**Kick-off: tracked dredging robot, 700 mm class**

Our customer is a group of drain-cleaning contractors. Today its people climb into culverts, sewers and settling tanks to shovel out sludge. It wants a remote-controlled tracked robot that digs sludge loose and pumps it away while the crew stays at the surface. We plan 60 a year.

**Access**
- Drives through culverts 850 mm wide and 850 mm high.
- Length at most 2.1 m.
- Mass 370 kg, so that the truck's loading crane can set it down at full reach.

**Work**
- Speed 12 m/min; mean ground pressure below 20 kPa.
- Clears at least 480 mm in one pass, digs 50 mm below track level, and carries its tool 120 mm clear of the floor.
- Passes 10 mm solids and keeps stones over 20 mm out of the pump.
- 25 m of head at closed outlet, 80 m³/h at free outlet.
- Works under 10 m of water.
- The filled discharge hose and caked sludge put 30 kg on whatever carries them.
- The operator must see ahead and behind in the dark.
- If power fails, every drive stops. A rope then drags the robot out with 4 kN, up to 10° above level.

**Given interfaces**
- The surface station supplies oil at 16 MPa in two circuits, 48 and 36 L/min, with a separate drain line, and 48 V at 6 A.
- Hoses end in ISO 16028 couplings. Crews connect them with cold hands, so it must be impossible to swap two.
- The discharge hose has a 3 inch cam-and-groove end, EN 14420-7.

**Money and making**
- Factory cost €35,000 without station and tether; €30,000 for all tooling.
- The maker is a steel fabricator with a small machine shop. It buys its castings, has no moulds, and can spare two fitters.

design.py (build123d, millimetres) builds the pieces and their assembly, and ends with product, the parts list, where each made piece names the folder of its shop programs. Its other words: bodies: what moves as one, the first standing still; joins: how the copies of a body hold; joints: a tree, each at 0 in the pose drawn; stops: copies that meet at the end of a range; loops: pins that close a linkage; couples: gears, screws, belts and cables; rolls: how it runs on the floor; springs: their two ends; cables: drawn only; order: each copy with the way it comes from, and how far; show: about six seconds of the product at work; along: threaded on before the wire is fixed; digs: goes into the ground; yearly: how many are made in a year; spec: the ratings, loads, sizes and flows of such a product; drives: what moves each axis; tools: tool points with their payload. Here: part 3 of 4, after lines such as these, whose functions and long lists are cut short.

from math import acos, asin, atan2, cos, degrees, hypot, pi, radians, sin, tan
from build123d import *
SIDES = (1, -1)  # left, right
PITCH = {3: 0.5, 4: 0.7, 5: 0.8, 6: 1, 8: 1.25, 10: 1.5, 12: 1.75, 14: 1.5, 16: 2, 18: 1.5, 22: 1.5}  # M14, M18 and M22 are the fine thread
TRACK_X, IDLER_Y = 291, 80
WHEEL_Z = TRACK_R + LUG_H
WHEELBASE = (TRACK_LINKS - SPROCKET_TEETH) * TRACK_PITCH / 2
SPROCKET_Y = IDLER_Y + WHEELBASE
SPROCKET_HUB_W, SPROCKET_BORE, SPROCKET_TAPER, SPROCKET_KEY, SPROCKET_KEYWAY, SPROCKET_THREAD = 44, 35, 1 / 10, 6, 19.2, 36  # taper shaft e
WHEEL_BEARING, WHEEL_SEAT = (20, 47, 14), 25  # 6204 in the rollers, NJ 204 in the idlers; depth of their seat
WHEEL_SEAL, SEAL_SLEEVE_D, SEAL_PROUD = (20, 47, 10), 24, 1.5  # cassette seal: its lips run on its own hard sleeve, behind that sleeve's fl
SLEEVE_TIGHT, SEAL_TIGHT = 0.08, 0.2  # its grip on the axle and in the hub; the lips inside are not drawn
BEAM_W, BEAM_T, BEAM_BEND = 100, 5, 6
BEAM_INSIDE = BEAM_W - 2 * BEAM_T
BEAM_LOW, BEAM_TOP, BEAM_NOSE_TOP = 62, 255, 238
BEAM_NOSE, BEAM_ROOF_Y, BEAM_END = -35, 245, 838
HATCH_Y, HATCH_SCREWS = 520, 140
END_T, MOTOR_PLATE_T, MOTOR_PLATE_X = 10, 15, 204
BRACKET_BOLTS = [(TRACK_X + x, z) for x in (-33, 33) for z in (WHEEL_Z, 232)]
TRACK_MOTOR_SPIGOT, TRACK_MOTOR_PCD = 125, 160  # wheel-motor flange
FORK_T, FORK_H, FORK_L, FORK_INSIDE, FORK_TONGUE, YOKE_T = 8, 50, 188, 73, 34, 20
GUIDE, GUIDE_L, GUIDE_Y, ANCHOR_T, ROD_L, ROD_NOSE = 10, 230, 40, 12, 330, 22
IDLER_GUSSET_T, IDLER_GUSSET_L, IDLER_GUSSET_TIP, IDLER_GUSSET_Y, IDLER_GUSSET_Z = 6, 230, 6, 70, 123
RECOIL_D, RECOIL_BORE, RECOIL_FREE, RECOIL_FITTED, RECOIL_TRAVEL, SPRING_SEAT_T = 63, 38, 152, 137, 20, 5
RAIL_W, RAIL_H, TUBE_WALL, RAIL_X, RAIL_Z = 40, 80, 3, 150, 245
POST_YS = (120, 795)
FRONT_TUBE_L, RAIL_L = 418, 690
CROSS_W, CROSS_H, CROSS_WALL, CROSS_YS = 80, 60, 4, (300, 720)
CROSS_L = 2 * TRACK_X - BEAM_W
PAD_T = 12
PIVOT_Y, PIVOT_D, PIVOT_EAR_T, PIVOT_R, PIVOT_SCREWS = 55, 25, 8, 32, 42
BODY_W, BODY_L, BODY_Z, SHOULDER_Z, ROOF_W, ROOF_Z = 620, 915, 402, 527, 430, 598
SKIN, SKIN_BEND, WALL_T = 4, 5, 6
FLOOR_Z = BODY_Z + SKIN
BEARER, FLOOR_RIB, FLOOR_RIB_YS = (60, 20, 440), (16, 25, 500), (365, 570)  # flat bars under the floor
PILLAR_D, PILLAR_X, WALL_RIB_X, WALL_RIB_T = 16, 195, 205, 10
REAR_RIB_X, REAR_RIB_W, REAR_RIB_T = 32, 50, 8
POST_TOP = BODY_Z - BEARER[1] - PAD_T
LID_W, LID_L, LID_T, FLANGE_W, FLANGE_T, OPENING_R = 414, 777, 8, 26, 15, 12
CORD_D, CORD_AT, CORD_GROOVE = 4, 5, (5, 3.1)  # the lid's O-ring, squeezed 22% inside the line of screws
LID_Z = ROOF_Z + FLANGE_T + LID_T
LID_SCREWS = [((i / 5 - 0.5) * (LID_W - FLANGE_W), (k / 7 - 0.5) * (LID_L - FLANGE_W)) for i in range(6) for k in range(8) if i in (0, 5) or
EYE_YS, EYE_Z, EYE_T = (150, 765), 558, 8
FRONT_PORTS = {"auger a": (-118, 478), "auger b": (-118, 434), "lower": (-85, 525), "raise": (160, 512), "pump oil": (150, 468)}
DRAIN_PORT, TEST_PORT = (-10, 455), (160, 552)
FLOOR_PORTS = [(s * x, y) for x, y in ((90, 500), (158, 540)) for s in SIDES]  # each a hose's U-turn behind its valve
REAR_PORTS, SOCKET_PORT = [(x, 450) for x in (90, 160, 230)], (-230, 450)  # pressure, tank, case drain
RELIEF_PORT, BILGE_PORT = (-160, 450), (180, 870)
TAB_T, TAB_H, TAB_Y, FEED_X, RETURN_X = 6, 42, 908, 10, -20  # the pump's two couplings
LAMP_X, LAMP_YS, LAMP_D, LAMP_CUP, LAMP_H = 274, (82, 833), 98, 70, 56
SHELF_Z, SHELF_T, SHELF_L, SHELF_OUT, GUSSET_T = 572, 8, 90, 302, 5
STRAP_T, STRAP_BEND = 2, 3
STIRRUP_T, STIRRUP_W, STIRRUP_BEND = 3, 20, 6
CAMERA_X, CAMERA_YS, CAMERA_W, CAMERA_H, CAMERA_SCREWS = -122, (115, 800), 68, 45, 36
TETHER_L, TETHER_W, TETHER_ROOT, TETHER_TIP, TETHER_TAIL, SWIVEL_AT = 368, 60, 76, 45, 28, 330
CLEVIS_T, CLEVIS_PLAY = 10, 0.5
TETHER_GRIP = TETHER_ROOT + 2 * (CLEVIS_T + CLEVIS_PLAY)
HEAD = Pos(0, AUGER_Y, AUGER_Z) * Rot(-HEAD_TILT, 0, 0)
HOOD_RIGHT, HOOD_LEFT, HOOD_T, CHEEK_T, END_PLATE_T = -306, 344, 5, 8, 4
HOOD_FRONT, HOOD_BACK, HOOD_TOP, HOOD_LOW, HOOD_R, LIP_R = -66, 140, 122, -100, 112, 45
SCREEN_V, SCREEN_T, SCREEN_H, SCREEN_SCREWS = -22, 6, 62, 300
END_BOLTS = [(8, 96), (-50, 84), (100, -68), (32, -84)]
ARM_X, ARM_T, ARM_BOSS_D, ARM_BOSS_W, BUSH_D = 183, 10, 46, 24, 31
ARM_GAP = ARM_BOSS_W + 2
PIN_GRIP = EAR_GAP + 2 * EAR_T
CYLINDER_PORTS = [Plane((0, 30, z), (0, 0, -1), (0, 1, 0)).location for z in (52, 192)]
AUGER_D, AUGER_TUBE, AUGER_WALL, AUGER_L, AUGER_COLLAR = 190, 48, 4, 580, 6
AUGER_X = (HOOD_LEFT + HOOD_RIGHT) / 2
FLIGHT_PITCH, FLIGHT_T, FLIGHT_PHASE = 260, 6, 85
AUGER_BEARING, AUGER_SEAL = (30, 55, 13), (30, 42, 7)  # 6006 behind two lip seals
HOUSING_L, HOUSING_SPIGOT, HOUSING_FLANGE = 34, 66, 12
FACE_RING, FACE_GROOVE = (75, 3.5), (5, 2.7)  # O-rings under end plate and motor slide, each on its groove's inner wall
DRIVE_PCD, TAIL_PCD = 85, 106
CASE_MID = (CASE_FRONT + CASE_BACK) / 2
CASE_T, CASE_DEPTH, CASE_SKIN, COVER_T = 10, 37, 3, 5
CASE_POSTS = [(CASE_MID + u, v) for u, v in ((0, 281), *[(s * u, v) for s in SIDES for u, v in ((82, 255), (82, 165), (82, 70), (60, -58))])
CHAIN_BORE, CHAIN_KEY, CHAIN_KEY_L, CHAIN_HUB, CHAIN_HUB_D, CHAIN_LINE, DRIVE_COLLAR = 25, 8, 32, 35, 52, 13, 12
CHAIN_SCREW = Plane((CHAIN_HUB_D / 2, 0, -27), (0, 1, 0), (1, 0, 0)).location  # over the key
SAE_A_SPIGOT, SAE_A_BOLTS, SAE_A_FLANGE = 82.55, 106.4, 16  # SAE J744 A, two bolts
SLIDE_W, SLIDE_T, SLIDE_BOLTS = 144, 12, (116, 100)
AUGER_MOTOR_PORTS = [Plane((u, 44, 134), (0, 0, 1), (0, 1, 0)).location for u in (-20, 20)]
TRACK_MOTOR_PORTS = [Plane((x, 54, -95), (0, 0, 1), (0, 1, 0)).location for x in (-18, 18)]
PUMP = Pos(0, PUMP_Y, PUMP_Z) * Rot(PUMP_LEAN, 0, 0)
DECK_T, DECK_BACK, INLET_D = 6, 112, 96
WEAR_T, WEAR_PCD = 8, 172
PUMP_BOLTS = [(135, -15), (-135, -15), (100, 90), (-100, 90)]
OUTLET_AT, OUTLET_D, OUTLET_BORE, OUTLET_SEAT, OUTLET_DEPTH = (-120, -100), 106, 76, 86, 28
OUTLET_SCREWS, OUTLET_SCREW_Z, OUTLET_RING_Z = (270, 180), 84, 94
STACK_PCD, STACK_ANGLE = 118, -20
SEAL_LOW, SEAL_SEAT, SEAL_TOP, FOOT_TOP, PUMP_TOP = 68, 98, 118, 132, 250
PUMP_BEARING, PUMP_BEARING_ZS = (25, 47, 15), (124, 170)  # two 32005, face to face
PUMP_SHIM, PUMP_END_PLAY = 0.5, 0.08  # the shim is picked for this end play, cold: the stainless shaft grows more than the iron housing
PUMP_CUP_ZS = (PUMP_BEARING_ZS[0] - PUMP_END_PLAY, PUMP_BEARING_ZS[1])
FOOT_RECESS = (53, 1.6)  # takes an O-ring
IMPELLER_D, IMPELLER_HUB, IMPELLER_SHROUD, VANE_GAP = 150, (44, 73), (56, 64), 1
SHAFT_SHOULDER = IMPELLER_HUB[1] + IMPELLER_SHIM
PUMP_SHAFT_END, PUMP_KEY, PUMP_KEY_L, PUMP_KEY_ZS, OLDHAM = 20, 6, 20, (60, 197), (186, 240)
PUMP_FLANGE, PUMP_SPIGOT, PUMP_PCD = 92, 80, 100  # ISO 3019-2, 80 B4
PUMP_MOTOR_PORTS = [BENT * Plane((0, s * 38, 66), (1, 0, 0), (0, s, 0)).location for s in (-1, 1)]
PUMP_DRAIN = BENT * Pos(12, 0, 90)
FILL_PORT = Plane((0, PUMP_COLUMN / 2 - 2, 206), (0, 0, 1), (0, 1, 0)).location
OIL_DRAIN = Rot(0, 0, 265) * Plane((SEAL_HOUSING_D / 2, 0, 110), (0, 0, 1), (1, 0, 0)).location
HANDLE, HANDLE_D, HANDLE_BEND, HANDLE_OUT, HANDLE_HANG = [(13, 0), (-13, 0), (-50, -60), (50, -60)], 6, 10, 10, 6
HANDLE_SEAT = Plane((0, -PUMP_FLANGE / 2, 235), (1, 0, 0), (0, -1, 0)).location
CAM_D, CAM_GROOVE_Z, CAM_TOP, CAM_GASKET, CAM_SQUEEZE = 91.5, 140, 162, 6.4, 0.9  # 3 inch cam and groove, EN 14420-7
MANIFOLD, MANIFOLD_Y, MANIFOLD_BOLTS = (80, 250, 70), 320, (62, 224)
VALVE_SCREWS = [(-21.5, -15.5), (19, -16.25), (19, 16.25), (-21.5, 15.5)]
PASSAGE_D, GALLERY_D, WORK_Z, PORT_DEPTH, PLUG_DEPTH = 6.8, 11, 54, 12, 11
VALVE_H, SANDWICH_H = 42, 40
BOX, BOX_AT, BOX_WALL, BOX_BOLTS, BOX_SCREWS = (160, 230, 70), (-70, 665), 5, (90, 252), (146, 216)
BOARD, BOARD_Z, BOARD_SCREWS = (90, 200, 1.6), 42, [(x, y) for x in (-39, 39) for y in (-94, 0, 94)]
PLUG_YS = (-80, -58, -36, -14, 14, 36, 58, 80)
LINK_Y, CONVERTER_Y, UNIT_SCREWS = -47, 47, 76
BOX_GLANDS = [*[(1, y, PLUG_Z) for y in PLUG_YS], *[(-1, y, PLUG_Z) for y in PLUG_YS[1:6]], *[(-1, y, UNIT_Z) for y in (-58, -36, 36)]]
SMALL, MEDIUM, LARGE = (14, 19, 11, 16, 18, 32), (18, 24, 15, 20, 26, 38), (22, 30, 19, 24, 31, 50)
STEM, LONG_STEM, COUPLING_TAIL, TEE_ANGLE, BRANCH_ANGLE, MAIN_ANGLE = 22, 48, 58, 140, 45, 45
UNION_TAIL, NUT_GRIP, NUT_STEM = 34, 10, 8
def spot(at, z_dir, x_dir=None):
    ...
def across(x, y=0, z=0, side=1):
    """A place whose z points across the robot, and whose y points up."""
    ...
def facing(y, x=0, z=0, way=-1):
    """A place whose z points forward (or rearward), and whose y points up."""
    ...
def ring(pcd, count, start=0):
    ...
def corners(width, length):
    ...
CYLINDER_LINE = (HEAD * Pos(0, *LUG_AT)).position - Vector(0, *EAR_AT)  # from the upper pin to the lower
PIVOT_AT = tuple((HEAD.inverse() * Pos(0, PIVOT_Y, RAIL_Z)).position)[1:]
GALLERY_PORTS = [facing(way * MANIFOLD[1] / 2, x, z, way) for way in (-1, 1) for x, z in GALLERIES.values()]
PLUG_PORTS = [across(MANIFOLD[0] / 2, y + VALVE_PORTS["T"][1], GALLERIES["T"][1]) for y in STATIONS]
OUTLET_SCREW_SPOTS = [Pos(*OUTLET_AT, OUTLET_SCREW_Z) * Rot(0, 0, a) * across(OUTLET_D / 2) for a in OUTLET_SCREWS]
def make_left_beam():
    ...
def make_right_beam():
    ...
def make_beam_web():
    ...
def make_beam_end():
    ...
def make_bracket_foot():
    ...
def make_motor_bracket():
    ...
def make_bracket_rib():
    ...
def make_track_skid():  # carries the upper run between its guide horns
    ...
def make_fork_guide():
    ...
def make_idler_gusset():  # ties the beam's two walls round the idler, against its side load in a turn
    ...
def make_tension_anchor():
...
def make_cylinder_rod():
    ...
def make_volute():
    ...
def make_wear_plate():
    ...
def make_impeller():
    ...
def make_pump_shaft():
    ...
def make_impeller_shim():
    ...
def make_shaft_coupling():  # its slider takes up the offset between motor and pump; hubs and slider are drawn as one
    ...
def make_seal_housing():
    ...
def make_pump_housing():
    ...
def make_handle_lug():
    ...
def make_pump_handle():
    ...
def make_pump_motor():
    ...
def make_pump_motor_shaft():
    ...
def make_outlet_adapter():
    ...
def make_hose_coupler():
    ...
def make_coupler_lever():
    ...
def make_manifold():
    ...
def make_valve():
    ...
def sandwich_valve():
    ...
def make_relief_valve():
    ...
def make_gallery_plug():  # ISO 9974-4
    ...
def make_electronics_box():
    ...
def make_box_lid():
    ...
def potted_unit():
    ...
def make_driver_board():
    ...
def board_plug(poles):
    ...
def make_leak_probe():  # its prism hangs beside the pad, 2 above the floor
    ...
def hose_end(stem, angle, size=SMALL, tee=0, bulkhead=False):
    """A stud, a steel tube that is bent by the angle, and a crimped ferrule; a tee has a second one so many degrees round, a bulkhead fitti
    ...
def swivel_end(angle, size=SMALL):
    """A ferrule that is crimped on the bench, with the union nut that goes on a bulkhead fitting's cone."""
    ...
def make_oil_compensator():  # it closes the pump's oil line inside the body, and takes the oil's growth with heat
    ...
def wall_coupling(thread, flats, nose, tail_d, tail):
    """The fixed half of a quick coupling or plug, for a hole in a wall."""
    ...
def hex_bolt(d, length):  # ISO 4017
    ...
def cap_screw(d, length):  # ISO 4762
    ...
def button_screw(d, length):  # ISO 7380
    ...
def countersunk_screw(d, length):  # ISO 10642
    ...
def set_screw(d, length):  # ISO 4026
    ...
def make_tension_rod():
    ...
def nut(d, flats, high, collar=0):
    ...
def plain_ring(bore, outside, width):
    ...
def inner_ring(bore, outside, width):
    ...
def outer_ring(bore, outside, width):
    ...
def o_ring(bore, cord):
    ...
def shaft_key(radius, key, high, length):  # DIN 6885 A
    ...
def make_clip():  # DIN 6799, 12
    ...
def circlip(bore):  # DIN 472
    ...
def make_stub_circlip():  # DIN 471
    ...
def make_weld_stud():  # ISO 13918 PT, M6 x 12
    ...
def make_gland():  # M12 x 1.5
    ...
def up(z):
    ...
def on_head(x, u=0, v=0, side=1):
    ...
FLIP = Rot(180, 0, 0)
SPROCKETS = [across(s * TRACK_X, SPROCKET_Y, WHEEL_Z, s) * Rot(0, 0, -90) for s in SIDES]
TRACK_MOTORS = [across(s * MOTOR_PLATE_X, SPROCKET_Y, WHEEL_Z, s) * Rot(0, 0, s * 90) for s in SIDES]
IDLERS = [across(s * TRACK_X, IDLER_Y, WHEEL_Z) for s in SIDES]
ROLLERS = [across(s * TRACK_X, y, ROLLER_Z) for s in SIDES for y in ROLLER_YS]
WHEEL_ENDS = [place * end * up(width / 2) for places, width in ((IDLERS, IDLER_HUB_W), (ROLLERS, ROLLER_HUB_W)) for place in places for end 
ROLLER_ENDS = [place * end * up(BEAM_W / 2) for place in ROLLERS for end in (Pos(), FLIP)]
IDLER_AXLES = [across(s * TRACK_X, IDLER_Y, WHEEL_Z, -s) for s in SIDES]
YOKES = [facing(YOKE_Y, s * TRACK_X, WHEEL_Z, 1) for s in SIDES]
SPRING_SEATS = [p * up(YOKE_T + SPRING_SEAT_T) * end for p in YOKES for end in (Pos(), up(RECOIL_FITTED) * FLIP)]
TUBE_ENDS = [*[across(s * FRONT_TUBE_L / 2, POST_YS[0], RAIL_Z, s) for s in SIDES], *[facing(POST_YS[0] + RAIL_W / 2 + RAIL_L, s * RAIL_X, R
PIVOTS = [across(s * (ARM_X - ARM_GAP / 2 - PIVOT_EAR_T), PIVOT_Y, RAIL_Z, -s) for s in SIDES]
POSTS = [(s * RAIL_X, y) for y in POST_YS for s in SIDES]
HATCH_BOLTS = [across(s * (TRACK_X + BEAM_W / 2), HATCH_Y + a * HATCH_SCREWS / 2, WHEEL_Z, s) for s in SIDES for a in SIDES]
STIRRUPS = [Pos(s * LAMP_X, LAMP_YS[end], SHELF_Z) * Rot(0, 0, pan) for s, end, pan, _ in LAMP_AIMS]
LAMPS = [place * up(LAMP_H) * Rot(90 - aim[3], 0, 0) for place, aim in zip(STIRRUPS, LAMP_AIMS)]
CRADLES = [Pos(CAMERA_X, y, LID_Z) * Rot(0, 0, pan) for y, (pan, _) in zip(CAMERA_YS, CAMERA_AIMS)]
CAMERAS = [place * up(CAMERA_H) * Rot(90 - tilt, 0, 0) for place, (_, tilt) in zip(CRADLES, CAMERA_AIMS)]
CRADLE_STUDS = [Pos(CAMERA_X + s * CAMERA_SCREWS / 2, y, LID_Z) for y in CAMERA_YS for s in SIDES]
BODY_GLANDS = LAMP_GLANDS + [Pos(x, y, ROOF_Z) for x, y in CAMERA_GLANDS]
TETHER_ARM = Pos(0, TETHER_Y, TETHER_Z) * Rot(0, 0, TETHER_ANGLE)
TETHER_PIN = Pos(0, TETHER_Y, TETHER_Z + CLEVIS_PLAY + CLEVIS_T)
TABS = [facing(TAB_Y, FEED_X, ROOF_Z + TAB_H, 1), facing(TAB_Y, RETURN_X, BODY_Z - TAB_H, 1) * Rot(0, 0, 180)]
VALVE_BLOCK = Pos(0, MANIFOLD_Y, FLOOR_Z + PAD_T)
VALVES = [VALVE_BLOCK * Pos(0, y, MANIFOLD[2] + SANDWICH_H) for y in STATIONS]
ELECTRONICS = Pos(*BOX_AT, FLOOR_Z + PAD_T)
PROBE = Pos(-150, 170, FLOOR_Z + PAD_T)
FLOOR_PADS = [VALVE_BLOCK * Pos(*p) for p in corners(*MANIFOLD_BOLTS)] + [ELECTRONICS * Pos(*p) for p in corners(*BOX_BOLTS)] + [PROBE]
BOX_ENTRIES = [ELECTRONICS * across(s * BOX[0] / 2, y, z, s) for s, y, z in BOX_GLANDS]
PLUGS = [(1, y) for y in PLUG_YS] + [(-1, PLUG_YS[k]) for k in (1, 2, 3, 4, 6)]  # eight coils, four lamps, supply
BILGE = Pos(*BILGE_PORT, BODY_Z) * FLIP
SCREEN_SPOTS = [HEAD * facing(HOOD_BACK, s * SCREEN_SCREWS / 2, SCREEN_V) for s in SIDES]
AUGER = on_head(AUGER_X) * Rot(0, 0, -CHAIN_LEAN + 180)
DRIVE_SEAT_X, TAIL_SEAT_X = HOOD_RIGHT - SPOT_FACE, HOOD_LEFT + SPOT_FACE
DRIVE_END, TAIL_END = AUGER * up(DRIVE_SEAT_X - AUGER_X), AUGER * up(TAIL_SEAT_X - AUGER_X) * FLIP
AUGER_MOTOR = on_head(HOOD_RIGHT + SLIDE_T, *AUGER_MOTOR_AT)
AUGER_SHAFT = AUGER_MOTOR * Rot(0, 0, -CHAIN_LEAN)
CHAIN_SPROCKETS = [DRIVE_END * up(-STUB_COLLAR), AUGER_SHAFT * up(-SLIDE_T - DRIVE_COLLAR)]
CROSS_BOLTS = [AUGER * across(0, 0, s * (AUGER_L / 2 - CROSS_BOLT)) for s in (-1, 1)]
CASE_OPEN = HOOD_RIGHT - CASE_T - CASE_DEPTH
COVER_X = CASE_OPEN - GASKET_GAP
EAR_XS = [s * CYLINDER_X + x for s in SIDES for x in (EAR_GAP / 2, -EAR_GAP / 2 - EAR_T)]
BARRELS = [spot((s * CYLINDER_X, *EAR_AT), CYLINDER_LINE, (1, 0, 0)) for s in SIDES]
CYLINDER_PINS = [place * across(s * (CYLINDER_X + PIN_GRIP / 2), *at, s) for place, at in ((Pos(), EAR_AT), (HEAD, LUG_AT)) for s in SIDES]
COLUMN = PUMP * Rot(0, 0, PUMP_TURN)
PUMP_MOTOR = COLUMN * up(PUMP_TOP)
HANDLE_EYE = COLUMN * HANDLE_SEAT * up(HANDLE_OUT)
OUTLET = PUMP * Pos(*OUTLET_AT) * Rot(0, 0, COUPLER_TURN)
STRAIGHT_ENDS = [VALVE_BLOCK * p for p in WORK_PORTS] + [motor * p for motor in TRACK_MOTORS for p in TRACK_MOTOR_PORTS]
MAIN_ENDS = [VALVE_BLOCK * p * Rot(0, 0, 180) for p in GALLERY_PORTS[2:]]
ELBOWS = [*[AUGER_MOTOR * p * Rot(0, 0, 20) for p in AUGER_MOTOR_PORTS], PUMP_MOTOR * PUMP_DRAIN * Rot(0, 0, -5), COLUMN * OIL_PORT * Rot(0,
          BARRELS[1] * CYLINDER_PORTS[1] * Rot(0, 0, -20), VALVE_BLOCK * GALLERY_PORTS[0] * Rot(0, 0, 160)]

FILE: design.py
BENT_END = BARRELS[0] * CYLINDER_PORTS[0]
TEE, BRANCH = BARRELS[0] * CYLINDER_PORTS[1], BARRELS[1] * CYLINDER_PORTS[0] * Rot(0, 0, -75)
PUMP_ELBOWS = [PUMP_MOTOR * PUMP_MOTOR_PORTS[0] * Rot(0, 0, 12), PUMP_MOTOR * PUMP_MOTOR_PORTS[1] * Rot(0, 0, 85)]
UNIONS = {name: facing(0, *at) for name, at in FRONT_PORTS.items()}
UNION_ELBOWS = [spot((x, y, BODY_Z), (0, 0, -1), (0, 1, 0)) for x, y in FLOOR_PORTS] + [facing(0, *DRAIN_PORT) * Rot(0, 0, 20)]
TEST_POINT = facing(0, *TEST_PORT) * Rot(0, 0, 110)
REAR_COUPLINGS = [facing(BODY_L, x, z, 1) for x, z in REAR_PORTS]
SOCKET, HULL_RELIEF = (facing(BODY_L, *at, 1) for at in (SOCKET_PORT, RELIEF_PORT))
WALL_NUTS = [p * FLIP * up(SKIN) for p in UNION_ELBOWS[:4]] + [p * FLIP * up(WALL_T) for p in (UNION_ELBOWS[4], *UNIONS.values(), TEST_POINT, REAR_COUPLINGS[2], SOCKET, HULL_RELIEF)]
MAIN_NUTS = [p * FLIP * up(WALL_T) for p in REAR_COUPLINGS[:2]]
CONE = FLIP * up(UNION_TAIL)
SWIVEL_ENDS = [p * CONE for p in (*[UNIONS[name] for name in ("auger a", "auger b", "raise", "lower")], UNION_ELBOWS[4], REAR_COUPLINGS[2])]
SWIVEL_ELBOWS = [p * CONE * Rot(0, 0, -90 * s) for p, s in zip(UNION_ELBOWS, 2 * SIDES)] + [facing(0, *TEST_PORT) * CONE * Rot(0, 0, 180)]
MAIN_SWIVELS = [p * CONE for p in REAR_COUPLINGS[:2]]
COMPENSATOR = UNIONS["pump oil"] * CONE


def copies(piece, places):
    return [place * piece for place in places]


if __name__ == "__main__":
    assembly = Compound(children=[
        Pos(TRACK_X, 0, 0) * make_left_beam(),  # Left beam-1
        Pos(-TRACK_X, 0, 0) * make_right_beam(),  # Right beam-1
        *copies(make_beam_web(), [across(s * (CROSS_L + BEAM_T) / 2 - BEAM_T / 2) for s in SIDES]),  # Beam web
        *copies(make_beam_end(), [facing(BEAM_END + END_T), facing(BEAM_END, way=1)]),  # Beam end
        *copies(make_bracket_foot(), [facing(BEAM_END + 2 * END_T), facing(BEAM_END + END_T, way=1)]),  # Bracket foot
        *copies(hex_bolt(10, 20), [facing(BEAM_END + 2 * END_T, s * x, z, 1) for s in SIDES for x, z in BRACKET_BOLTS]),  # Bracket bolt
        *copies(make_motor_bracket(), [across(x, SPROCKET_Y, WHEEL_Z) for x in (MOTOR_PLATE_X, -MOTOR_PLATE_X - MOTOR_PLATE_T)]),  # Motor bracket
        *copies(make_bracket_rib(), [spot((s * (MOTOR_PLATE_X + MOTOR_PLATE_T), BEAM_END + 2 * END_T, WHEEL_Z + z - s * END_T / 2), (0, 0, s), (s, 0, 0)) for s in SIDES for z in (28, -28)]),  # Bracket rib
        *copies(make_track_skid(), [across(s * TRACK_X - 5, IDLER_Y + WHEELBASE / 2, BEAM_TOP) for s in SIDES]),  # Track skid
        *copies(make_fork_guide(), [facing(GUIDE_Y, s * (TRACK_X + a * (BEAM_INSIDE - GUIDE) / 2), WHEEL_Z + b * (FORK_H + GUIDE + 1) / 2, 1) for s in SIDES for a in SIDES for b in SIDES]),  # Fork guide
        *copies(make_idler_gusset(), [Pos(s * TRACK_X, IDLER_GUSSET_Y, IDLER_GUSSET_Z) for s in SIDES]),  # Idler gusset
        *copies(make_tension_anchor(), [facing(HATCH_Y + ANCHOR_T / 2, s * TRACK_X, WHEEL_Z) for s in SIDES]),  # Tension anchor
        *copies(make_cross_tube(), [across(-CROSS_L / 2, y, RAIL_Z - (RAIL_H + CROSS_H) / 2) for y in CROSS_YS]),  # Cross tube
        *copies(make_rail(), [facing(POST_YS[0] + RAIL_W / 2, s * RAIL_X, RAIL_Z, 1) for s in SIDES]),  # Rail
        across(-FRONT_TUBE_L / 2, POST_YS[0], RAIL_Z) * make_front_tube(),  # Front tube-1
        *copies(make_tube_cap(), TUBE_ENDS),  # Tube cap
        *copies(make_post(), [Pos(*p, RAIL_Z + RAIL_H / 2) for p in POSTS]),  # Post
        *copies(make_post_pad(), [Pos(*p, POST_TOP) for p in POSTS]),  # Post pad
        *copies(make_pivot_ear(), [across(s * ARM_X + x, PIVOT_Y, RAIL_Z) for s in SIDES for x in (ARM_GAP / 2, -ARM_GAP / 2 - PIVOT_EAR_T)]),  # Pivot ear
        *copies(make_hatch(), [across(s * (TRACK_X + BEAM_W / 2), HATCH_Y, WHEEL_Z, s) for s in SIDES]),  # Hatch
        *copies(hex_bolt(8, 16), [p * up(CASE_SKIN) for p in HATCH_BOLTS]),  # Hatch bolt
        *copies(nut(8, 14, 6.5), [p * FLIP * up(BEAM_T) for p in HATCH_BOLTS] + [p * FLIP for p in SCREEN_SPOTS]),  # Weld nut

        *copies(make_track(), IDLERS),  # Track
        *copies(make_track_motor(), TRACK_MOTORS),  # Track motor
        *copies(make_track_motor_shaft(), [p * up(MOTOR_PLATE_X - TRACK_X) for p in SPROCKETS]),  # Track motor shaft
        *copies(cap_screw(12, 30), [p * Pos(x, y, -18) * FLIP for p in TRACK_MOTORS for x, y in ring(TRACK_MOTOR_PCD, 4, 45)]),  # Track motor screw
        *copies(make_sprocket(), SPROCKETS),  # Sprocket
        *copies(plain_ring(21, 44, 8), [p * up(SPROCKET_HUB_W / 2) for p in SPROCKETS]),  # Sprocket washer
        *copies(nut(20, 30, 18, 6), [p * up(SPROCKET_HUB_W / 2 + 8) for p in SPROCKETS]),  # Sprocket nut
        *copies(make_idler(), IDLERS),  # Idler
        *copies(make_idler_axle(), IDLER_AXLES),  # Idler axle
        *copies(set_screw(8, 8), [p * up(FORK_INSIDE / 2 + FORK_T - 1) for p in IDLER_AXLES]),  # Grease plug
        *copies(make_roller(), ROLLERS),  # Roller
        *copies(make_roller_axle(), ROLLERS),  # Roller axle
        *copies(inner_ring(*WHEEL_BEARING), [p * up(-WHEEL_SEAT) for p in WHEEL_ENDS[:4]]),  # Idler bearing inner
        *copies(outer_ring(*WHEEL_BEARING), [p * up(-WHEEL_SEAT) for p in WHEEL_ENDS[:4]]),  # Idler bearing outer
        *copies(inner_ring(*WHEEL_BEARING), [p * up(-WHEEL_SEAT) for p in WHEEL_ENDS[4:]]),  # Wheel bearing inner
        *copies(outer_ring(*WHEEL_BEARING), [p * up(-WHEEL_SEAT) for p in WHEEL_ENDS[4:]]),  # Wheel bearing outer
        *copies(circlip(WHEEL_BEARING[1]), [p * up(WHEEL_BEARING[2] - WHEEL_SEAT) for p in WHEEL_ENDS]),  # Wheel circlip
        *copies(plain_ring(SEAL_SLEEVE_D, WHEEL_SEAL[1] + SEAL_TIGHT, WHEEL_SEAL[2] - SEAL_PROUD), [p * up(SEAL_PROUD - WHEEL_SEAL[2]) for p in WHEEL_ENDS]),  # Wheel seal
        *copies(make_wheel_seal_sleeve(), [p * up(SEAL_PROUD - WHEEL_SEAL[2]) for p in WHEEL_ENDS]),  # Wheel seal sleeve
        *copies(plain_ring(10.5, 30, 2.5), ROLLER_ENDS),  # Roller washer
        *copies(hex_bolt(10, 25), [p * up(2.5) for p in ROLLER_ENDS]),  # Roller bolt
        *copies(make_fork_leg(), [p * end * up(FORK_INSIDE / 2) for p in IDLERS for end in (Pos(), FLIP)]),  # Fork leg
        *copies(countersunk_screw(10, 20), [p * end * Pos(FORK_L + YOKE_T / 2, 0, FORK_INSIDE / 2 + FORK_T) for p in IDLERS for end in (Pos(), FLIP)]),  # Idler screw
        *copies(make_fork_yoke(), YOKES),  # Fork yoke
        *copies(make_tension_rod(), [p * FLIP * up(ROD_NOSE) for p in YOKES]),  # Tension rod
        *copies(make_spring_seat(), SPRING_SEATS),  # Spring seat
        *copies(plain_ring(RECOIL_BORE, RECOIL_D, RECOIL_FITTED), SPRING_SEATS[::2]),  # Recoil spring
        *copies(nut(16, 24, 14.8, 4.8), [p for yoke, seat in zip(YOKES, SPRING_SEATS[1::2]) for p in (yoke * FLIP, seat * FLIP * up(SPRING_SEAT_T))]),  # Recoil nut
        *copies(nut(16, 24, 14.8), [facing(HATCH_Y + way * ANCHOR_T / 2, s * TRACK_X, WHEEL_Z, way) for s in SIDES for way in (-1, 1)]),  # Tension nut

        up(BODY_Z) * make_body_floor(),  # Body floor-1
        *copies(make_bearer(), [across(0, y, BODY_Z - BEARER[1] / 2) for y in POST_YS]),  # Bearer
        *copies(make_floor_rib(), [across(0, y, BODY_Z - FLOOR_RIB[1] / 2) for y in FLOOR_RIB_YS]),  # Floor rib
        *copies(make_pillar(), [Pos(s * PILLAR_X, y, FLOOR_Z) for y in (*FLOOR_RIB_YS, POST_YS[1]) for s in SIDES]),  # Pillar
        *copies(make_wall_rib(), [across(s * WALL_RIB_X - WALL_RIB_T / 2) for s in SIDES]),  # Wall rib
        *copies(make_rear_rib(), [across(s * REAR_RIB_X - REAR_RIB_T / 2) for s in SIDES]),  # Rear rib
        BILGE * make_drain_boss(),  # Drain boss-1
        *copies(make_gallery_plug(), [BILGE * up(PAD_T), COLUMN * FILL_PORT]),  # Port plug
        Pos() * make_body_shell(),  # Body shell-1
        facing(WALL_T) * make_front_wall(),  # Front wall-1
        facing(BODY_L) * make_rear_wall(),  # Rear wall-1
        Pos(0, BODY_L / 2, ROOF_Z) * make_lid_flange(),  # Lid flange-1
        Pos(0, BODY_L / 2, ROOF_Z + FLANGE_T - CORD_GROOVE[1] / 2) * make_lid_gasket(),  # Lid gasket-1
        Pos(0, BODY_L / 2, LID_Z - LID_T) * make_lid(),  # Lid-1
        *copies(button_screw(6, 16), [Pos(x, y + BODY_L / 2, LID_Z) for x, y in LID_SCREWS]),  # Lid screw
        *copies(plain_ring(12.5, 24, 2), [Pos(*p, FLOOR_Z) for p in POSTS]),  # Sealing washer
        *copies(hex_bolt(12, 40), [Pos(*p, FLOOR_Z + 2) for p in POSTS]),  # Body bolt
        *copies(make_lifting_eye(), [across(s * BODY_W / 2, y, EYE_Z, s) for s in SIDES for y in EYE_YS]),  # Lifting eye
        *copies(make_cylinder_ear(), [across(x) for x in EAR_XS]),  # Cylinder ear
        *copies(make_lamp_shelf(), [Pos(0, y, SHELF_Z - SHELF_T) * Rot(0, 0, a) for y in LAMP_YS for a in (0, 180)]),  # Lamp shelf
        *copies(make_shelf_gusset(), [facing(y + a * (SHELF_L - GUSSET_T) / 2 + s * GUSSET_T / 2, way=-s) for y in LAMP_YS for s in SIDES for a in SIDES]),  # Shelf gusset
        *copies(make_floor_pad(), [p * up(-PAD_T) for p in FLOOR_PADS]),  # Floor pad
        *copies(make_coupling_tab(), [p * up(-TAB_T) for p in TABS]),  # Coupling tab
        *copies(make_clevis_plate(), [TETHER_PIN * up(-CLEVIS_T), TETHER_PIN * up(-TETHER_GRIP)]),  # Clevis plate
        TETHER_ARM * make_tether_arm(),  # Tether arm-1
        TETHER_ARM * facing(TETHER_W / 2) * make_tether_arm_side(),  # Tether arm side-1
        *copies(make_tether_arm_foot(), [TETHER_ARM * up(-TETHER_ROOT), TETHER_ARM * Pos(SWIVEL_AT, 0, -TETHER_TIP)]),  # Tether arm foot
        TETHER_ARM * facing(-TETHER_W / 2, 295, -14) * make_hose_staple(),  # Hose staple-1
        TETHER_ARM * Pos(SWIVEL_AT, 0) * make_tether_swivel(),  # Tether swivel-1
        TETHER_PIN * make_tether_pin(),  # Tether pin-1

        *copies(make_lamp_stirrup(), STIRRUPS),  # Lamp stirrup
        *copies(button_screw(8, 12), [p * up(STIRRUP_T) for p in STIRRUPS]),  # Stirrup screw
        *copies(make_lamp(), LAMPS),  # Lamp
        *copies(make_lamp_face(), [p * up(21) for p in LAMPS]),  # Lamp face
        *copies(make_camera_cradle(), CRADLES),  # Camera cradle
        *copies(make_weld_stud(), CRADLE_STUDS),  # Weld stud
        *copies(plain_ring(6.4, 12, 1.6), [p * up(STRAP_T) for p in CRADLE_STUDS]),  # Cradle washer
        *copies(nut(6, 10, 5.2, 1.8), [p * up(STRAP_T + 1.6) for p in CRADLE_STUDS]),  # Cradle nut
        *copies(make_camera(), CAMERAS),  # Camera
        *copies(make_camera_window(), [p * up(40) for p in CAMERAS]),  # Camera window
        *copies(button_screw(6, 10), [p * across(s * x, side=s) for places, x in ((LAMPS, LAMP_CUP / 2 + STIRRUP_T), (CAMERAS, CAMERA_W / 2 + STRAP_T)) for p in places for s in SIDES]),  # Tilt screw
        *copies(make_gland(), BODY_GLANDS + BOX_ENTRIES),  # Gland
        *copies(nut(12, 15, 3), [p * FLIP * up(SKIN) for p in BODY_GLANDS]),  # Gland nut

        HEAD * make_hood(),  # Hood-1
        HEAD * facing(HOOD_BACK - HOOD_T, 0, SCREEN_V) * make_screen(),  # Screen-1
        *copies(button_screw(8, 20), [p * up(HOOD_T + SCREEN_T) for p in SCREEN_SPOTS]),  # Screen screw
        on_head(HOOD_LEFT) * make_cheek(),  # Cheek-1
        on_head(HOOD_LEFT + CHEEK_T - FACE_GROOVE[1] / 2) * o_ring(*FACE_RING),  # Tail ring-1
        on_head(HOOD_LEFT + CHEEK_T) * make_end_plate(),  # End plate-1
        *copies(hex_bolt(8, 12), [on_head(HOOD_LEFT + CHEEK_T + END_PLATE_T, *p) for p in END_BOLTS]),  # End plate bolt
        *copies(hex_bolt(8, 25), [on_head(HOOD_LEFT + CHEEK_T + END_PLATE_T, *p) for p in ring(TAIL_PCD, 4, 45)]),  # Tail housing bolt
        *copies(make_lift_arm(), [on_head(s * ARM_X - ARM_T / 2) for s in SIDES]),  # Lift arm
        *copies(make_arm_boss(), [on_head(s * ARM_X - ARM_BOSS_W / 2, *PIVOT_AT) for s in SIDES]),  # Arm boss
        *copies(make_pivot_bush(), [on_head(s * ARM_X - (ARM_BOSS_W + 1) / 2, *PIVOT_AT) for s in SIDES]),  # Pivot bush
        *copies(make_pivot_pin(), PIVOTS),  # Pivot pin
        *copies(cap_screw(6, 12), [p * Pos(x, y, 5) for p in PIVOTS for x, y in ring(PIVOT_SCREWS, 2, 90)]),  # Pivot screw
        *copies(make_head_lug(), [on_head(x) for x in EAR_XS]),  # Head lug
        PUMP * up(-DECK_T) * make_pump_deck(),  # Pump deck-1
        *copies(nut(10, 17, 8), [PUMP * Pos(x, y, -DECK_T) * FLIP for x, y in PUMP_BOLTS]),  # Deck nut
        PUMP * make_suction_trough(),  # Suction trough-1
        *copies(make_cylinder_barrel(), BARRELS),  # Cylinder barrel
        *copies(make_cylinder_rod(), [p * up(CYLINDER_LINE.length) for p in BARRELS]),  # Cylinder rod
        *copies(make_cylinder_pin(), CYLINDER_PINS),  # Cylinder pin
        *copies(make_clip(), [*[p * up(-PIN_GRIP - 1.82) for p in CYLINDER_PINS], TETHER_PIN * up(-TETHER_GRIP - 1.82), TETHER_ARM * Pos(SWIVEL_AT, 0, -TETHER_TIP - 1.82)]),  # Clip

        on_head(HOOD_RIGHT - CASE_T) * make_case_plate(),  # Case plate-1
        *copies(make_case_rim(), [on_head(CASE_OPEN), on_head(HOOD_RIGHT - CASE_T, 2 * CASE_MID, 0, -1)]),  # Case rim
        *copies(make_case_post(), [on_head(COVER_X, *p, -1) for p in CASE_POSTS]),  # Case post
        on_head(COVER_X) * make_case_gasket(),  # Case gasket-1
        on_head(COVER_X - COVER_T) * make_case_cover(),  # Case cover-1
        *copies(button_screw(6, 16), [on_head(COVER_X - COVER_T, *p, -1) for p in CASE_POSTS]),  # Case screw
        AUGER_MOTOR * up(-SLIDE_T) * make_motor_slide(),  # Motor slide-1
        *copies(plain_ring(10.5, 20, 2), [AUGER_MOTOR * Pos(*p) for p in corners(*SLIDE_BOLTS)]),  # Slide washer
        *copies(hex_bolt(10, 25), [AUGER_MOTOR * Pos(*p, 2) for p in corners(*SLIDE_BOLTS)]),  # Slide bolt
        AUGER_MOTOR * up(FACE_GROOVE[1] / 2 - SLIDE_T) * o_ring(*FACE_RING),  # Slide ring-1
        AUGER_MOTOR * make_auger_motor(),  # Auger motor-1
        AUGER_SHAFT * make_auger_motor_shaft(),  # Auger motor shaft-1
        *copies(plain_ring(13, 19.5, 2.5), [AUGER_MOTOR * Pos(x, y, SAE_A_FLANGE) for x, y in ring(SAE_A_BOLTS, 2)]),  # Auger motor washer
        *copies(cap_screw(12, 30), [AUGER_MOTOR * Pos(x, y, SAE_A_FLANGE + 2.5) for x, y in ring(SAE_A_BOLTS, 2)]),  # Auger motor screw
        *copies(make_chain_sprocket(), CHAIN_SPROCKETS),  # Chain sprocket
        *copies(set_screw(8, 10), [p * CHAIN_SCREW * up(-0.5) for p in CHAIN_SPROCKETS]),  # Hub screw
        CHAIN_SPROCKETS[0] * up(-CHAIN_LINE) * Rot(0, 0, -90) * make_chain(),  # Chain-1
        CHAIN_SPROCKETS[0] * up(-CHAIN_HUB / 2) * shaft_key(CHAIN_BORE / 2, CHAIN_KEY, 7, CHAIN_KEY_L),  # Auger key-1
        on_head(DRIVE_SEAT_X) * make_drive_housing(),  # Drive housing-1
        *copies(cap_screw(6, 20), [on_head(DRIVE_SEAT_X + HOUSING_FLANGE, *p) for p in ring(DRIVE_PCD, 6)]),  # Drive housing screw
        on_head(TAIL_SEAT_X, side=-1) * make_tail_housing(),  # Tail housing-1
        *copies(inner_ring(*AUGER_BEARING), [DRIVE_END, TAIL_END]),  # Auger bearing inner
        *copies(outer_ring(*AUGER_BEARING), [DRIVE_END, TAIL_END]),  # Auger bearing outer
        *copies(circlip(AUGER_BEARING[1]), [DRIVE_END * FLIP, TAIL_END * FLIP]),  # Auger circlip
        *copies(plain_ring(*AUGER_SEAL), [p * up(HOUSING_L - 3 - k * AUGER_SEAL[2]) for p in (DRIVE_END, TAIL_END) for k in (1, 2)]),  # Auger seal
        DRIVE_END * make_drive_stub(),  # Drive stub-1
        DRIVE_END * up(AUGER_BEARING[2]) * make_stub_circlip(),  # Stub circlip-1
        TAIL_END * make_tail_stub(),  # Tail stub-1
        AUGER * make_auger_tube(),  # Auger tube-1
        *copies(make_auger_hub(), [AUGER * end * up(-AUGER_L / 2) for end in (Pos(), FLIP)]),  # Auger hub
        *copies(make_left_flight(), [on_head(AUGER_X + FLIGHT_T + k * FLIGHT_PITCH / 2) * Rot(0, 0, FLIGHT_PHASE + 180 * k) for k in (0, 1)]),  # Left flight

        *copies(make_right_flight(), [on_head(AUGER_X - FLIGHT_T - k * FLIGHT_PITCH / 2) * Rot(0, 0, FLIGHT_PHASE + 180 * k) for k in (1, 2)]),  # Right flight
        *copies(hex_bolt(10, 65), [p * up(AUGER_TUBE / 2) for p in CROSS_BOLTS]),  # Cross bolt
        *copies(nut(10, 16, 8.4, 3), [p * FLIP * up(AUGER_TUBE / 2) for p in CROSS_BOLTS]),  # Cross nut

        PUMP * make_volute(),  # Volute-1
        PUMP * make_wear_plate(),  # Wear plate-1
        *copies(countersunk_screw(8, 16), [PUMP * Pos(x, y, 0.04) * FLIP for x, y in ring(WEAR_PCD, 4, 45)]),  # Wear plate screw
        *copies(hex_bolt(10, 25), [PUMP * Pos(x, y, WEAR_T) for x, y in PUMP_BOLTS]),  # Pump bolt
        PUMP * make_impeller(),  # Impeller-1
        PUMP * up(IMPELLER_HUB[1]) * make_impeller_shim(),  # Impeller shim-1
        PUMP * make_pump_shaft(),  # Pump shaft-1
        PUMP * up(IMPELLER_HUB[0]) * FLIP * plain_ring(13, 30, 6),  # Impeller washer-1
        PUMP * up(IMPELLER_HUB[0] - 6) * FLIP * nut(12, 18, 10.8, 3.6),  # Impeller nut-1
        *copies(shaft_key(PUMP_SHAFT_END / 2, PUMP_KEY, PUMP_KEY, PUMP_KEY_L), [PUMP * up(z) for z in PUMP_KEY_ZS]),  # Pump key
        PUMP * up(OLDHAM[0]) * make_shaft_coupling(),  # Shaft coupling-1
        *copies(inner_ring(*PUMP_BEARING), [PUMP * up(z) for z in PUMP_BEARING_ZS]),  # Pump bearing inner
        *copies(outer_ring(*PUMP_BEARING), [PUMP * up(z) for z in PUMP_CUP_ZS]),  # Pump bearing outer
        PUMP * up(PUMP_CUP_ZS[0] - PUMP_SHIM) * plain_ring(37, 46.9, PUMP_SHIM),  # Pump shim-1
        PUMP * up(SEAL_SEAT) * plain_ring(26, 40, 8),  # Face seal seat-1
        PUMP * up(SHAFT_SHOULDER) * plain_ring(PUMP_BEARING[0], 39, SEAL_SEAT - SHAFT_SHOULDER),  # Face seal head-1
        PUMP * make_seal_housing(),  # Seal housing-1
        PUMP * OIL_DRAIN * up(-0.5) * set_screw(8, 8),  # Oil drain plug-1
        PUMP * up(86) * o_ring(85, 3),  # Neck ring-1
        PUMP * up(SEAL_TOP + FOOT_RECESS[1] / 2) * o_ring(48, 2),  # Foot ring-1
        COLUMN * make_pump_housing(),  # Pump housing-1
        *copies(cap_screw(8, 45), [PUMP * Pos(x, y, FOOT_TOP) for x, y in ring(STACK_PCD, 4, STACK_ANGLE)]),  # Stack screw
        COLUMN * HANDLE_SEAT * make_handle_lug(),  # Handle lug-1
        HANDLE_EYE * Rot(-HANDLE_HANG, 0, 0) * make_pump_handle(),  # Pump handle-1
        PUMP_MOTOR * make_pump_motor(),  # Pump motor-1
        PUMP_MOTOR * up(-4.5) * o_ring(76, 2.5),  # Motor ring-1
        PUMP * up(PUMP_TOP) * make_pump_motor_shaft(),  # Pump motor shaft-1
        *copies(cap_screw(8, 25), [PUMP_MOTOR * Pos(x, y, 12) for x, y in ring(PUMP_PCD, 4, 45)]),  # Pump motor screw
        OUTLET * make_outlet_adapter(),  # Outlet adapter-1
        OUTLET * up(OUTLET_RING_Z) * o_ring(81, 3),  # Outlet ring-1
        *copies(set_screw(8, 12), [PUMP * p * up(-0.4) for p in OUTLET_SCREW_SPOTS]),  # Outlet screw
        OUTLET * make_hose_coupler(),  # Hose coupler-1
        OUTLET * up(CAM_TOP - CAM_SQUEEZE) * plain_ring(OUTLET_BORE, CAM_D + 1, CAM_GASKET),  # Coupler gasket-1
        *copies(make_coupler_lever(), [OUTLET * Rot(0, 0, a) * Pos(CAM_D / 2 + 5, 0, CAM_GROOVE_Z) for a in (0, 180)]),  # Coupler lever

        VALVE_BLOCK * make_manifold(),  # Manifold-1
        *copies(cap_screw(8, 80), [p * up(MANIFOLD[2]) for p in FLOOR_PADS[:4]]),  # Manifold screw
        *copies(set_screw(8, 8), [VALVE_BLOCK * p for p in PLUG_PORTS]),  # Manifold plug
        VALVE_BLOCK * GALLERY_PORTS[1] * make_gallery_plug(),  # Gallery plug-1
        *copies(make_valve(), [VALVES[k] for k in (0, 2, 3)]),  # Valve
        VALVES[1] * make_valve(),  # Lift valve-1
        VALVES[1] * up(-SANDWICH_H) * sandwich_valve(),  # Check valve-1
        *copies(make_relief_valve(), [VALVES[k] * up(-SANDWICH_H) for k in (0, 2, 3)]),  # Relief valve
        *copies(cap_screw(5, 90), [valve * Pos(x, y, VALVE_H) for valve in VALVES for x, y in VALVE_SCREWS]),  # Valve screw
        ELECTRONICS * make_electronics_box(),  # Electronics box-1
        ELECTRONICS * up(BOX[2]) * make_box_lid(),  # Box lid-1
        *copies(cap_screw(8, 16), [p * up(BOX_WALL) for p in FLOOR_PADS[4:8]]),  # Box screw
        *copies(cap_screw(4, 12), [ELECTRONICS * Pos(x, y, BOX[2] + 4) for x, y in corners(*BOX_SCREWS)]),  # Box lid screw
        ELECTRONICS * Pos(0, CONVERTER_Y, BOX_WALL + 3) * potted_unit(),  # Converter-1
        ELECTRONICS * Pos(0, LINK_Y, BOX_WALL + 3) * potted_unit(),  # Video link-1
        *copies(cap_screw(4, 8), [ELECTRONICS * Pos(0, y + s * UNIT_SCREWS / 2, BOX_WALL + 5.5) for y in (LINK_Y, CONVERTER_Y) for s in SIDES]),  # Unit screw
        ELECTRONICS * up(BOARD_Z) * make_driver_board(),  # Driver board-1
        *copies(cap_screw(3, 8), [ELECTRONICS * Pos(x, y, BOARD_Z + BOARD[2]) for x, y in BOARD_SCREWS]),  # Board screw
        *copies(board_plug(2), [ELECTRONICS * Pos(s * BOARD[0] / 2, y, BOARD_Z + BOARD[2]) for s, y in PLUGS]),  # Board plug
        ELECTRONICS * Pos(-BOARD[0] / 2, PLUG_YS[0], BOARD_Z + BOARD[2]) * board_plug(4),  # Link plug-1
        ELECTRONICS * Pos(-BOARD[0] / 2, PLUG_YS[5], BOARD_Z + BOARD[2]) * board_plug(3),  # Probe plug-1
        PROBE * make_leak_probe(),  # Leak probe-1

        *copies(hose_end(STEM, 0), STRAIGHT_ENDS),  # Hose end
        *copies(hose_end(STEM, MAIN_ANGLE, MEDIUM), MAIN_ENDS),  # Main hose end
        *copies(swivel_end(0), SWIVEL_ENDS),  # Swivel end
        *copies(swivel_end(90), SWIVEL_ELBOWS),  # Swivel elbow
        *copies(swivel_end(0, MEDIUM), MAIN_SWIVELS),  # Main swivel end
        COMPENSATOR * make_oil_compensator(),  # Oil compensator-1
        *copies(hose_end(STEM, 90), ELBOWS),  # Hose elbow
        BENT_END * hose_end(LONG_STEM, 50),  # Bent hose end-1
        TEE * hose_end(LONG_STEM, 90, tee=TEE_ANGLE),  # Hose tee-1
        BRANCH * hose_end(STEM, 90, tee=BRANCH_ANGLE),  # Hose branch-1
        *copies(hose_end(STEM, 90, LARGE), PUMP_ELBOWS),  # Pump elbow
        *copies(hose_end(STEM, 0, bulkhead=True), UNIONS.values()),  # Bulkhead union
        *copies(hose_end(STEM, 90, bulkhead=True), UNION_ELBOWS),  # Bulkhead elbow
        TEST_POINT * hose_end(STEM, 90, bulkhead=True),  # Test point-1
        REAR_COUPLINGS[0] * wall_coupling(22, 32, 24.5, 22, UNION_TAIL),  # Service coupling-1
        REAR_COUPLINGS[1] * wall_coupling(22, 41, 38, 22, UNION_TAIL),  # Tank coupling-1
        REAR_COUPLINGS[2] * wall_coupling(20, 27, 16, 14, UNION_TAIL),  # Drain coupling-1
        *copies(nut(22, 30, 8), MAIN_NUTS),  # Main bulkhead nut
        HULL_RELIEF * wall_coupling(20, 32, 30, 18, 24),  # Hull relief valve-1
        SOCKET * wall_coupling(20, 27, 24, 14, 30),  # Tether socket-1
        *copies(nut(20, 30, 10), WALL_NUTS),  # Bulkhead nut
        TABS[0] * wall_coupling(36, 41, 30, 31, COUPLING_TAIL),  # Pump coupling-1
        TABS[1] * wall_coupling(36, 50, 46, 31, COUPLING_TAIL),  # Return coupling-1
        *copies(nut(36, 44, 10), [p * FLIP * up(TAB_T) for p in TABS]),  # Coupling nut
    ])


# ---------------------------------------------------------------- the product

BLUE, BLACK, YELLOW, STEEL, BRIGHT = "#0f7fd0 paint", "#0b0b0c paint", "#e6cb2e paint", "stainless steel", "chrome"
S235, S355, C45, V2A, IRON = "mild steel S235", "structural steel S355", "steel C45", "stainless steel 304", "ductile iron"
HIGH_TENSILE = "alloy steel 42CrMo4"  # bolts of class 10.9, with a zinc flake coat
X, Y, Z = Vector(1, 0, 0), Vector(0, 1, 0), Vector(0, 0, 1)
FRAME, LIFTED = "frame", "head"


def point(place):
    return [round(v, 4) for v in place.position]


def way(place, local=Z):
    return (place * Pos(local)).position - place.position


def some(name, *numbers):
    return [f"{name}-{k}" for k in numbers]


def each(name, count, first=1):
    return some(name, *range(first, first + count))


def one(*names):
    return [f"{name}-1" for name in names]


def made(material, finish, *names):
    return {name: {"folder": name.lower().replace(" ", "_"), "material": material, "finish": finish} for name in names}


def bought(what, finish, material, grams, *threads):
    return {"bought": what, "finish": finish, "material": material, "grams": grams, **({"threads": list(threads)} if threads else {})}


def standard(finish, sizes, material=V2A):
    return {name: {"bought": size, "finish": finish, "material": material} for name, size in sizes.items()}


def thread(d, length, place=Pos(), male=False, pitch=None):
    """A thread that runs from the place against its z."""
    return {"male": male, "d": d, "pitch": pitch or PITCH[d], "from": point(place), "to": point(place * up(-length))}


STUD, UNION = thread(14, 9, male=True), thread(20, 20, male=True, pitch=1.5)
CONE_THREAD, MAIN_UNION = thread(14, NUT_GRIP + 2, up(NUT_GRIP + 2 - UNION_TAIL), True), thread(22, UNION_TAIL, male=True)
TRACK_MOTOR = "hydraulic orbital wheel motor 400 cm3, 16 MPa, 35 taper shaft with key"
AUGER_DRIVE = "hydraulic orbital motor 160 cm3, 16 MPa, SAE A flange, 25 keyed shaft"
PUMP_DRIVE = "hydraulic bent-axis piston motor 16 cm3, 35 MPa, ISO 3019-2 flange"
CYLINDER = "hydraulic cylinder 32/18 x 150, double-acting, stainless, 21 MPa"
LAMP, CAMERA = "underwater LED lamp 24 V 6 W IP68", "underwater camera 1080p 24 V 3 W IP68"
COUPLER, FACE_SEAL = "cam-and-groove coupler 3 inch type C", "mechanical seal 25, silicon carbide faces"
RING_BOLT, VALVE = "stainless ring bolt M8 with welded triangle ring 6", "proportional solenoid valve 4/3 ISO 4401-03, 16 MPa, 24 V 16 W, coils 22 ohm 0.75 A"
CASSETTE, ROLLER_BEARING = "cassette seal 20 x 47 x 10 for mud, three lips on a hardened stainless sleeve", "cylindrical roller bearing NJ 204"
ENCLOSURE, TAPER_BEARING = "die-cast enclosure 230 x 160 x 74 IP68 with lid seal", "taper roller bearing 32005"

# Screws that have no lock nut or lock washer go in with thread locker, which also seals the grease and oil plugs and the threads that pass into the chain case.
PIECES = {
    **made(S235, BLACK, "Left beam", "Right beam", "Beam web", "Beam end", "Bracket foot", "Bracket rib", "Track skid", "Fork guide", "Tension anchor",
           "Cross tube", "Rail", "Hatch", "Fork leg", "Fork yoke", "Auger tube"),
    **made(S355, BLACK, "Motor bracket", "Idler gusset", "Left flight", "Right flight"),
    **made(S235, BLUE, "Front tube", "Post", "Post pad", "Pivot ear", "Body floor", "Floor rib", "Pillar", "Wall rib", "Body shell", "Front wall", "Rear wall", "Lid flange", "Lifting eye",
           "Cylinder ear", "Lamp shelf", "Shelf gusset", "Floor pad", "Coupling tab", "Clevis plate", "Tether arm", "Tether arm side", "Tether arm foot",
           "Hose staple", "Hood", "Cheek", "End plate", "Lift arm", "Head lug", "Pump deck", "Suction trough", "Case plate", "Case rim", "Case post",
           "Case cover", "Motor slide", "Rear rib", "Drain boss", "Tube cap"),
    **made(S355, BLUE, "Bearer", "Lid", "Arm boss", "Drive housing", "Tail housing", "Auger hub"),
    **made(C45, BLUE, "Tether pin", "Tether swivel"),
    **made("stainless steel 420", BLUE, "Cylinder pin"),
    **made("stainless steel 420", STEEL, "Drive stub", "Tail stub"),
    **made(C45, BLACK, "Roller"),
    **made(V2A, STEEL, "Roller axle", "Idler axle", "Pivot pin", "Pump shaft", "Impeller shim", "Lamp stirrup", "Camera cradle"),
    **made("alloy steel 42CrMo4", BLACK, "Impeller"),
    **made(IRON, BLACK, "Sprocket", "Idler"),
    **made(IRON, YELLOW, "Volute", "Pump housing"),
    **made(S355, YELLOW, "Seal housing"),
    **made(S355, "zinc steel", "Manifold", "Spring seat"),
    **made("wear steel 450 HB", BLUE, "Wear plate", "Screen"),
    **made("aluminium 6061-T6", "aluminium", "Outlet adapter"),
    **made("phosphor bronze", "bronze", "Pivot bush"),
    **made("rubber NBR", "black rubber", "Case gasket"),
    **made("FR4", "green plastic", "Driver board"),
    **standard(STEEL, {
        "Track motor screw": "ISO4762 M12x30", "Idler screw": "ISO10642 M10x20", "Tension rod": f"ROD M16x{ROD_L}", "Recoil nut": "ISO7040 M16", "Grease plug": "ISO4026 M8x8",
        "Tension nut": "ISO4032 M16", "Body bolt": "ISO4017 M12x40", "Stirrup screw": "ISO7380 M8x12", "Cradle washer": "ISO7089 M6", "Cradle nut": "ISO7040 M6",
        "Tilt screw": "ISO7380 M6x10", "Gland": "GLAND M12", "Screen screw": "ISO7380 M8x20", "Pivot screw": "ISO4762 M6x12", "Clip": "DIN6799 12",
        "Auger motor screw": "ISO4762 M12x30", "Hub screw": "ISO4026 M8x10", "Wear plate screw": "ISO10642 M8x16", "Pump bolt": "ISO4017 M10x25",
        "Impeller nut": "ISO7040 M12", "Stack screw": "ISO4762 M8x45", "Pump motor screw": "ISO4762 M8x25", "Manifold screw": "ISO4762 M8x80",
        "Valve screw": "ISO4762 M5x90", "Box screw": "ISO4762 M8x16",
        "Box lid screw": "ISO4762 M4x12", "Unit screw": "ISO4762 M4x8", "Board screw": "ISO4762 M3x8", "Bulkhead nut": "ISO4035 M20x1.5"}),
    **standard(BLUE, {
        "Lid screw": "ISO7380 M6x16", "End plate bolt": "ISO4017 M8x12", "Tail housing bolt": "ISO4017 M8x25", "Case screw": "ISO7380 M6x16",
        "Slide washer": "ISO7089 M10", "Drive housing screw": "ISO4762 M6x20"}),
    **standard(BLACK, {"Hatch bolt": "ISO4017 M8x16", "Roller bolt": "ISO4017 M10x25", "Outlet screw": "ISO4026 M8x12", "Oil drain plug": "ISO4026 M8x8"}),
    **standard(BLACK, {"Sprocket nut": "ISO10511 M20x1.5", "Bracket bolt": "ISO4017 M10x20", "Cross bolt": "ISO4017 M10x65", "Cross nut": "ISO7040 M10"}, HIGH_TENSILE),
    **standard(BLUE, {"Slide bolt": "ISO4017 M10x25"}, HIGH_TENSILE),
    **{f"{name} ring": {"bought": f"ORING {size}", "material": "rubber NBR"}
       for name, size in (("Neck", "85x3"), ("Foot", "48x2"), ("Outlet", "81x3"), ("Motor", "76x2.5"), ("Tail", "75x3.5"), ("Slide", "75x3.5"))},
    "Lid gasket": bought("O-ring 690 x 4", "black rubber", "rubber NBR", 34),
    "Track": bought("rubber track 150 x 72 x 39 with steel cores", "#262b31 rubber", "rubber NR", 22000),
    "Track motor": bought(TRACK_MOTOR, BLACK, "cast iron", 12600, *[thread(14, PORT_DEPTH, p) for p in TRACK_MOTOR_PORTS]),
    "Track motor shaft": bought(TRACK_MOTOR, "steel", "alloy steel 42CrMo4", 900, thread(20, SPROCKET_THREAD, up(TRACK_X + SPROCKET_HUB_W / 2 - MOTOR_PLATE_X + SPROCKET_THREAD), True, 1.5)),
    "Auger motor": bought(AUGER_DRIVE, "#3f9ccb paint", "cast iron", 6200, *[thread(14, PORT_DEPTH, p) for p in AUGER_MOTOR_PORTS]),
    "Auger motor shaft": bought(AUGER_DRIVE, "steel", "alloy steel 42CrMo4", 480),
    "Pump motor": bought(PUMP_DRIVE, "#a7a19b paint", "cast iron", 5200, thread(14, PORT_DEPTH, PUMP_DRAIN), *[thread(22, PORT_DEPTH, p, pitch=1.5) for p in PUMP_MOTOR_PORTS]),
    "Pump motor shaft": bought(PUMP_DRIVE, "steel", "alloy steel 42CrMo4", 230),
    "Cylinder barrel": bought(CYLINDER, BRIGHT, V2A, 1900, *[thread(14, 10, p) for p in CYLINDER_PORTS]),
    "Cylinder rod": bought(CYLINDER, BRIGHT, V2A, 650),
    "Lamp": bought(LAMP, BRIGHT, V2A, 620, *[thread(6, 10, across(s * LAMP_CUP / 2, side=s)) for s in SIDES]),
    "Lamp face": bought(LAMP, "black plastic", "glass", 35),
    "Camera": bought(CAMERA, BRIGHT, V2A, 750, *[thread(6, 10, across(s * CAMERA_W / 2, side=s)) for s in SIDES]),
    "Camera window": bought(CAMERA, "black plastic", "glass", 20),
    "Hose coupler": bought(COUPLER, STEEL, "aluminium A356", 950),
    "Coupler gasket": bought("flat gasket for cam-and-groove coupler 3 inch", "black rubber", "rubber NBR", 18),
    "Coupler lever": bought(COUPLER, STEEL, V2A, 90),
    "Chain": bought("roller chain 12B-1, 38 links", "blackened steel", C45, 870),
    "Chain sprocket": bought("chain sprocket 12B-1, 17 teeth, bore 25 H7 with keyway and set screw hole", "steel", C45, 940, thread(8, 10, CHAIN_SCREW)),
    "Wheel bearing inner": {"bought": "BEARING 6204"},
    "Wheel bearing outer": {"bought": "BEARING 6204"},
    "Idler bearing inner": bought(ROLLER_BEARING, "steel", "bearing steel 100Cr6", 30),
    "Idler bearing outer": bought(ROLLER_BEARING, "steel", "bearing steel 100Cr6", 85),
    "Recoil spring": bought(f"die spring ISO 10243 heavy (red), {RECOIL_D} x {RECOIL_BORE}, free length {RECOIL_FREE}, 269 N/mm, powder-coated", "red paint", "spring steel", 1300),
    "Shaft coupling": bought("Oldham coupling 38 x 54, steel hubs and bronze slider, keyed bores 20, 80 N m", "blackened steel", C45, 330),
    "Auger bearing inner": bought("ball bearing 6006-2RS", "steel", "bearing steel 100Cr6", 40),
    "Auger bearing outer": bought("ball bearing 6006-2RS", "steel", "bearing steel 100Cr6", 80),
    "Pump bearing inner": bought(TAPER_BEARING, "steel", "bearing steel 100Cr6", 40),
    "Pump bearing outer": bought(TAPER_BEARING, "steel", "bearing steel 100Cr6", 75),
    "Wheel circlip": {**bought("circlip DIN 472 47 x 1.75", "blackened steel", "spring steel", 7), "flexible": True},
    "Auger circlip": {**bought("circlip DIN 472 55 x 2", "blackened steel", "spring steel", 9), "flexible": True},
    "Stub circlip": {**bought("circlip DIN 471 30 x 1.5", "blackened steel", "spring steel", 3), "flexible": True},
    "Pump shim": bought("shim ring DIN 988 37 x 47 x 0.5", "steel", "spring steel", 3),
    "Handle lug": bought(RING_BOLT, YELLOW, V2A, 28, thread(8, 12, male=True)),
    "Pump handle": bought(RING_BOLT, STEEL, V2A, 53),
    "Wheel seal": bought(CASSETTE, "black rubber", "rubber NBR", 24),
    "Wheel seal sleeve": bought(CASSETTE, STEEL, "stainless steel 420", 20),
    "Auger seal": bought("radial shaft lip seal for pressure, type TCV 30 x 42 x 7, 5 bar", "black rubber", "rubber NBR", 9),
    "Face seal seat": bought(FACE_SEAL, "dark grey plastic", "ceramic", 18),
    "Face seal head": bought(FACE_SEAL, STEEL, V2A, 70),
    "Auger key": bought("parallel key DIN 6885 A 8 x 7 x 32", "steel", C45, 13),
    "Pump key": bought("parallel key DIN 6885 A 6 x 6 x 20", STEEL, V2A, 5),
    "Sprocket washer": bought("heavy washer DIN 7349 M20", BLACK, V2A, 74),
    "Roller washer": bought("washer ISO 7093 M10", BLACK, V2A, 12),
    "Impeller washer": bought("heavy washer DIN 7349 M12", STEEL, V2A, 27),
    "Auger motor washer": bought("wedge-lock washer DIN 25201 M12", "blackened steel", C45, 3),
    "Sealing washer": bought("bonded sealing washer M12", STEEL, V2A, 5),
    "Weld nut": bought("weld nut DIN 929 M8", "steel", S235, 6, thread(8, 6.5, up(6.5))),
    "Deck nut": bought("weld nut DIN 929 M10", "steel", S235, 11, thread(10, 8, up(8))),
    "Weld stud": bought("weld stud ISO 13918 PT M6 x 12", STEEL, V2A, 3, thread(6, 11, up(12), True)),
    "Manifold plug": bought("sealing taper plug DIN 906 M8 x 1", "zinc steel", C45, 2, thread(8, 8, male=True, pitch=1)),
    "Gallery plug": bought("port plug ISO 9974-4 M14 x 1.5 with its seal", "zinc steel", C45, 20, STUD),
    "Port plug": bought("stainless port plug ISO 9974-4 M14 x 1.5 with its seal", STEEL, V2A, 20, STUD),
    "Main bulkhead nut": bought("bulkhead lock nut M22 x 1.5", STEEL, V2A, 25, thread(22, 8, up(8))),
    "Hull relief valve": bought("bulkhead relief valve 0.3 bar outward, bore 14, with a pull knob to vent, M20 x 1.5, sealed face", STEEL, V2A, 150, UNION),
    "Oil compensator": bought("closed spring-loaded oil compensator 30 cm3, 0.3 bar, shell for 10 bar, union nut M14 x 1.5", "aluminium", "aluminium 6061-T6", 180, thread(14, NUT_GRIP)),
    "Gland nut": bought("gland lock nut M12 x 1.5", STEEL, V2A, 2, thread(12, 3, up(3), pitch=1.5)),
    "Coupling nut": bought("bulkhead lock nut M36 x 2", STEEL, V2A, 52, thread(36, 10, up(10), pitch=2)),
    "Valve": bought(VALVE + ", closed centre", "dark grey paint", "cast iron", 1950),
    "Lift valve": bought(VALVE + ", A and B to tank in the centre", "dark grey paint", "cast iron", 1950),
    "Check valve": bought("twin pilot-operated check valve, sandwich plate ISO 4401-03", "dark grey paint", "cast iron", 1100),
    "Relief valve": bought("cross-port relief valve 14 MPa, sandwich plate ISO 4401-03", "dark grey paint", "cast iron", 1300),
    "Electronics box": bought(ENCLOSURE, "grey paint", "aluminium A380", 1600,
                              *[thread(3, 8, Pos(x, y, BOARD_Z)) for x, y in BOARD_SCREWS], *[thread(4, 10, Pos(x, y, BOX[2])) for x, y in corners(*BOX_SCREWS)],
                              *[thread(4, 6.5, Pos(0, y + s * UNIT_SCREWS / 2, BOX_WALL + 3)) for y in (LINK_Y, CONVERTER_Y) for s in SIDES],
                              *[thread(12, BOX_WALL, across(s * BOX[0] / 2, y, z, s), pitch=1.5) for s, y, z in BOX_GLANDS]),
    "Box lid": bought("lid of the " + ENCLOSURE, "grey paint", "aluminium A380", 390),
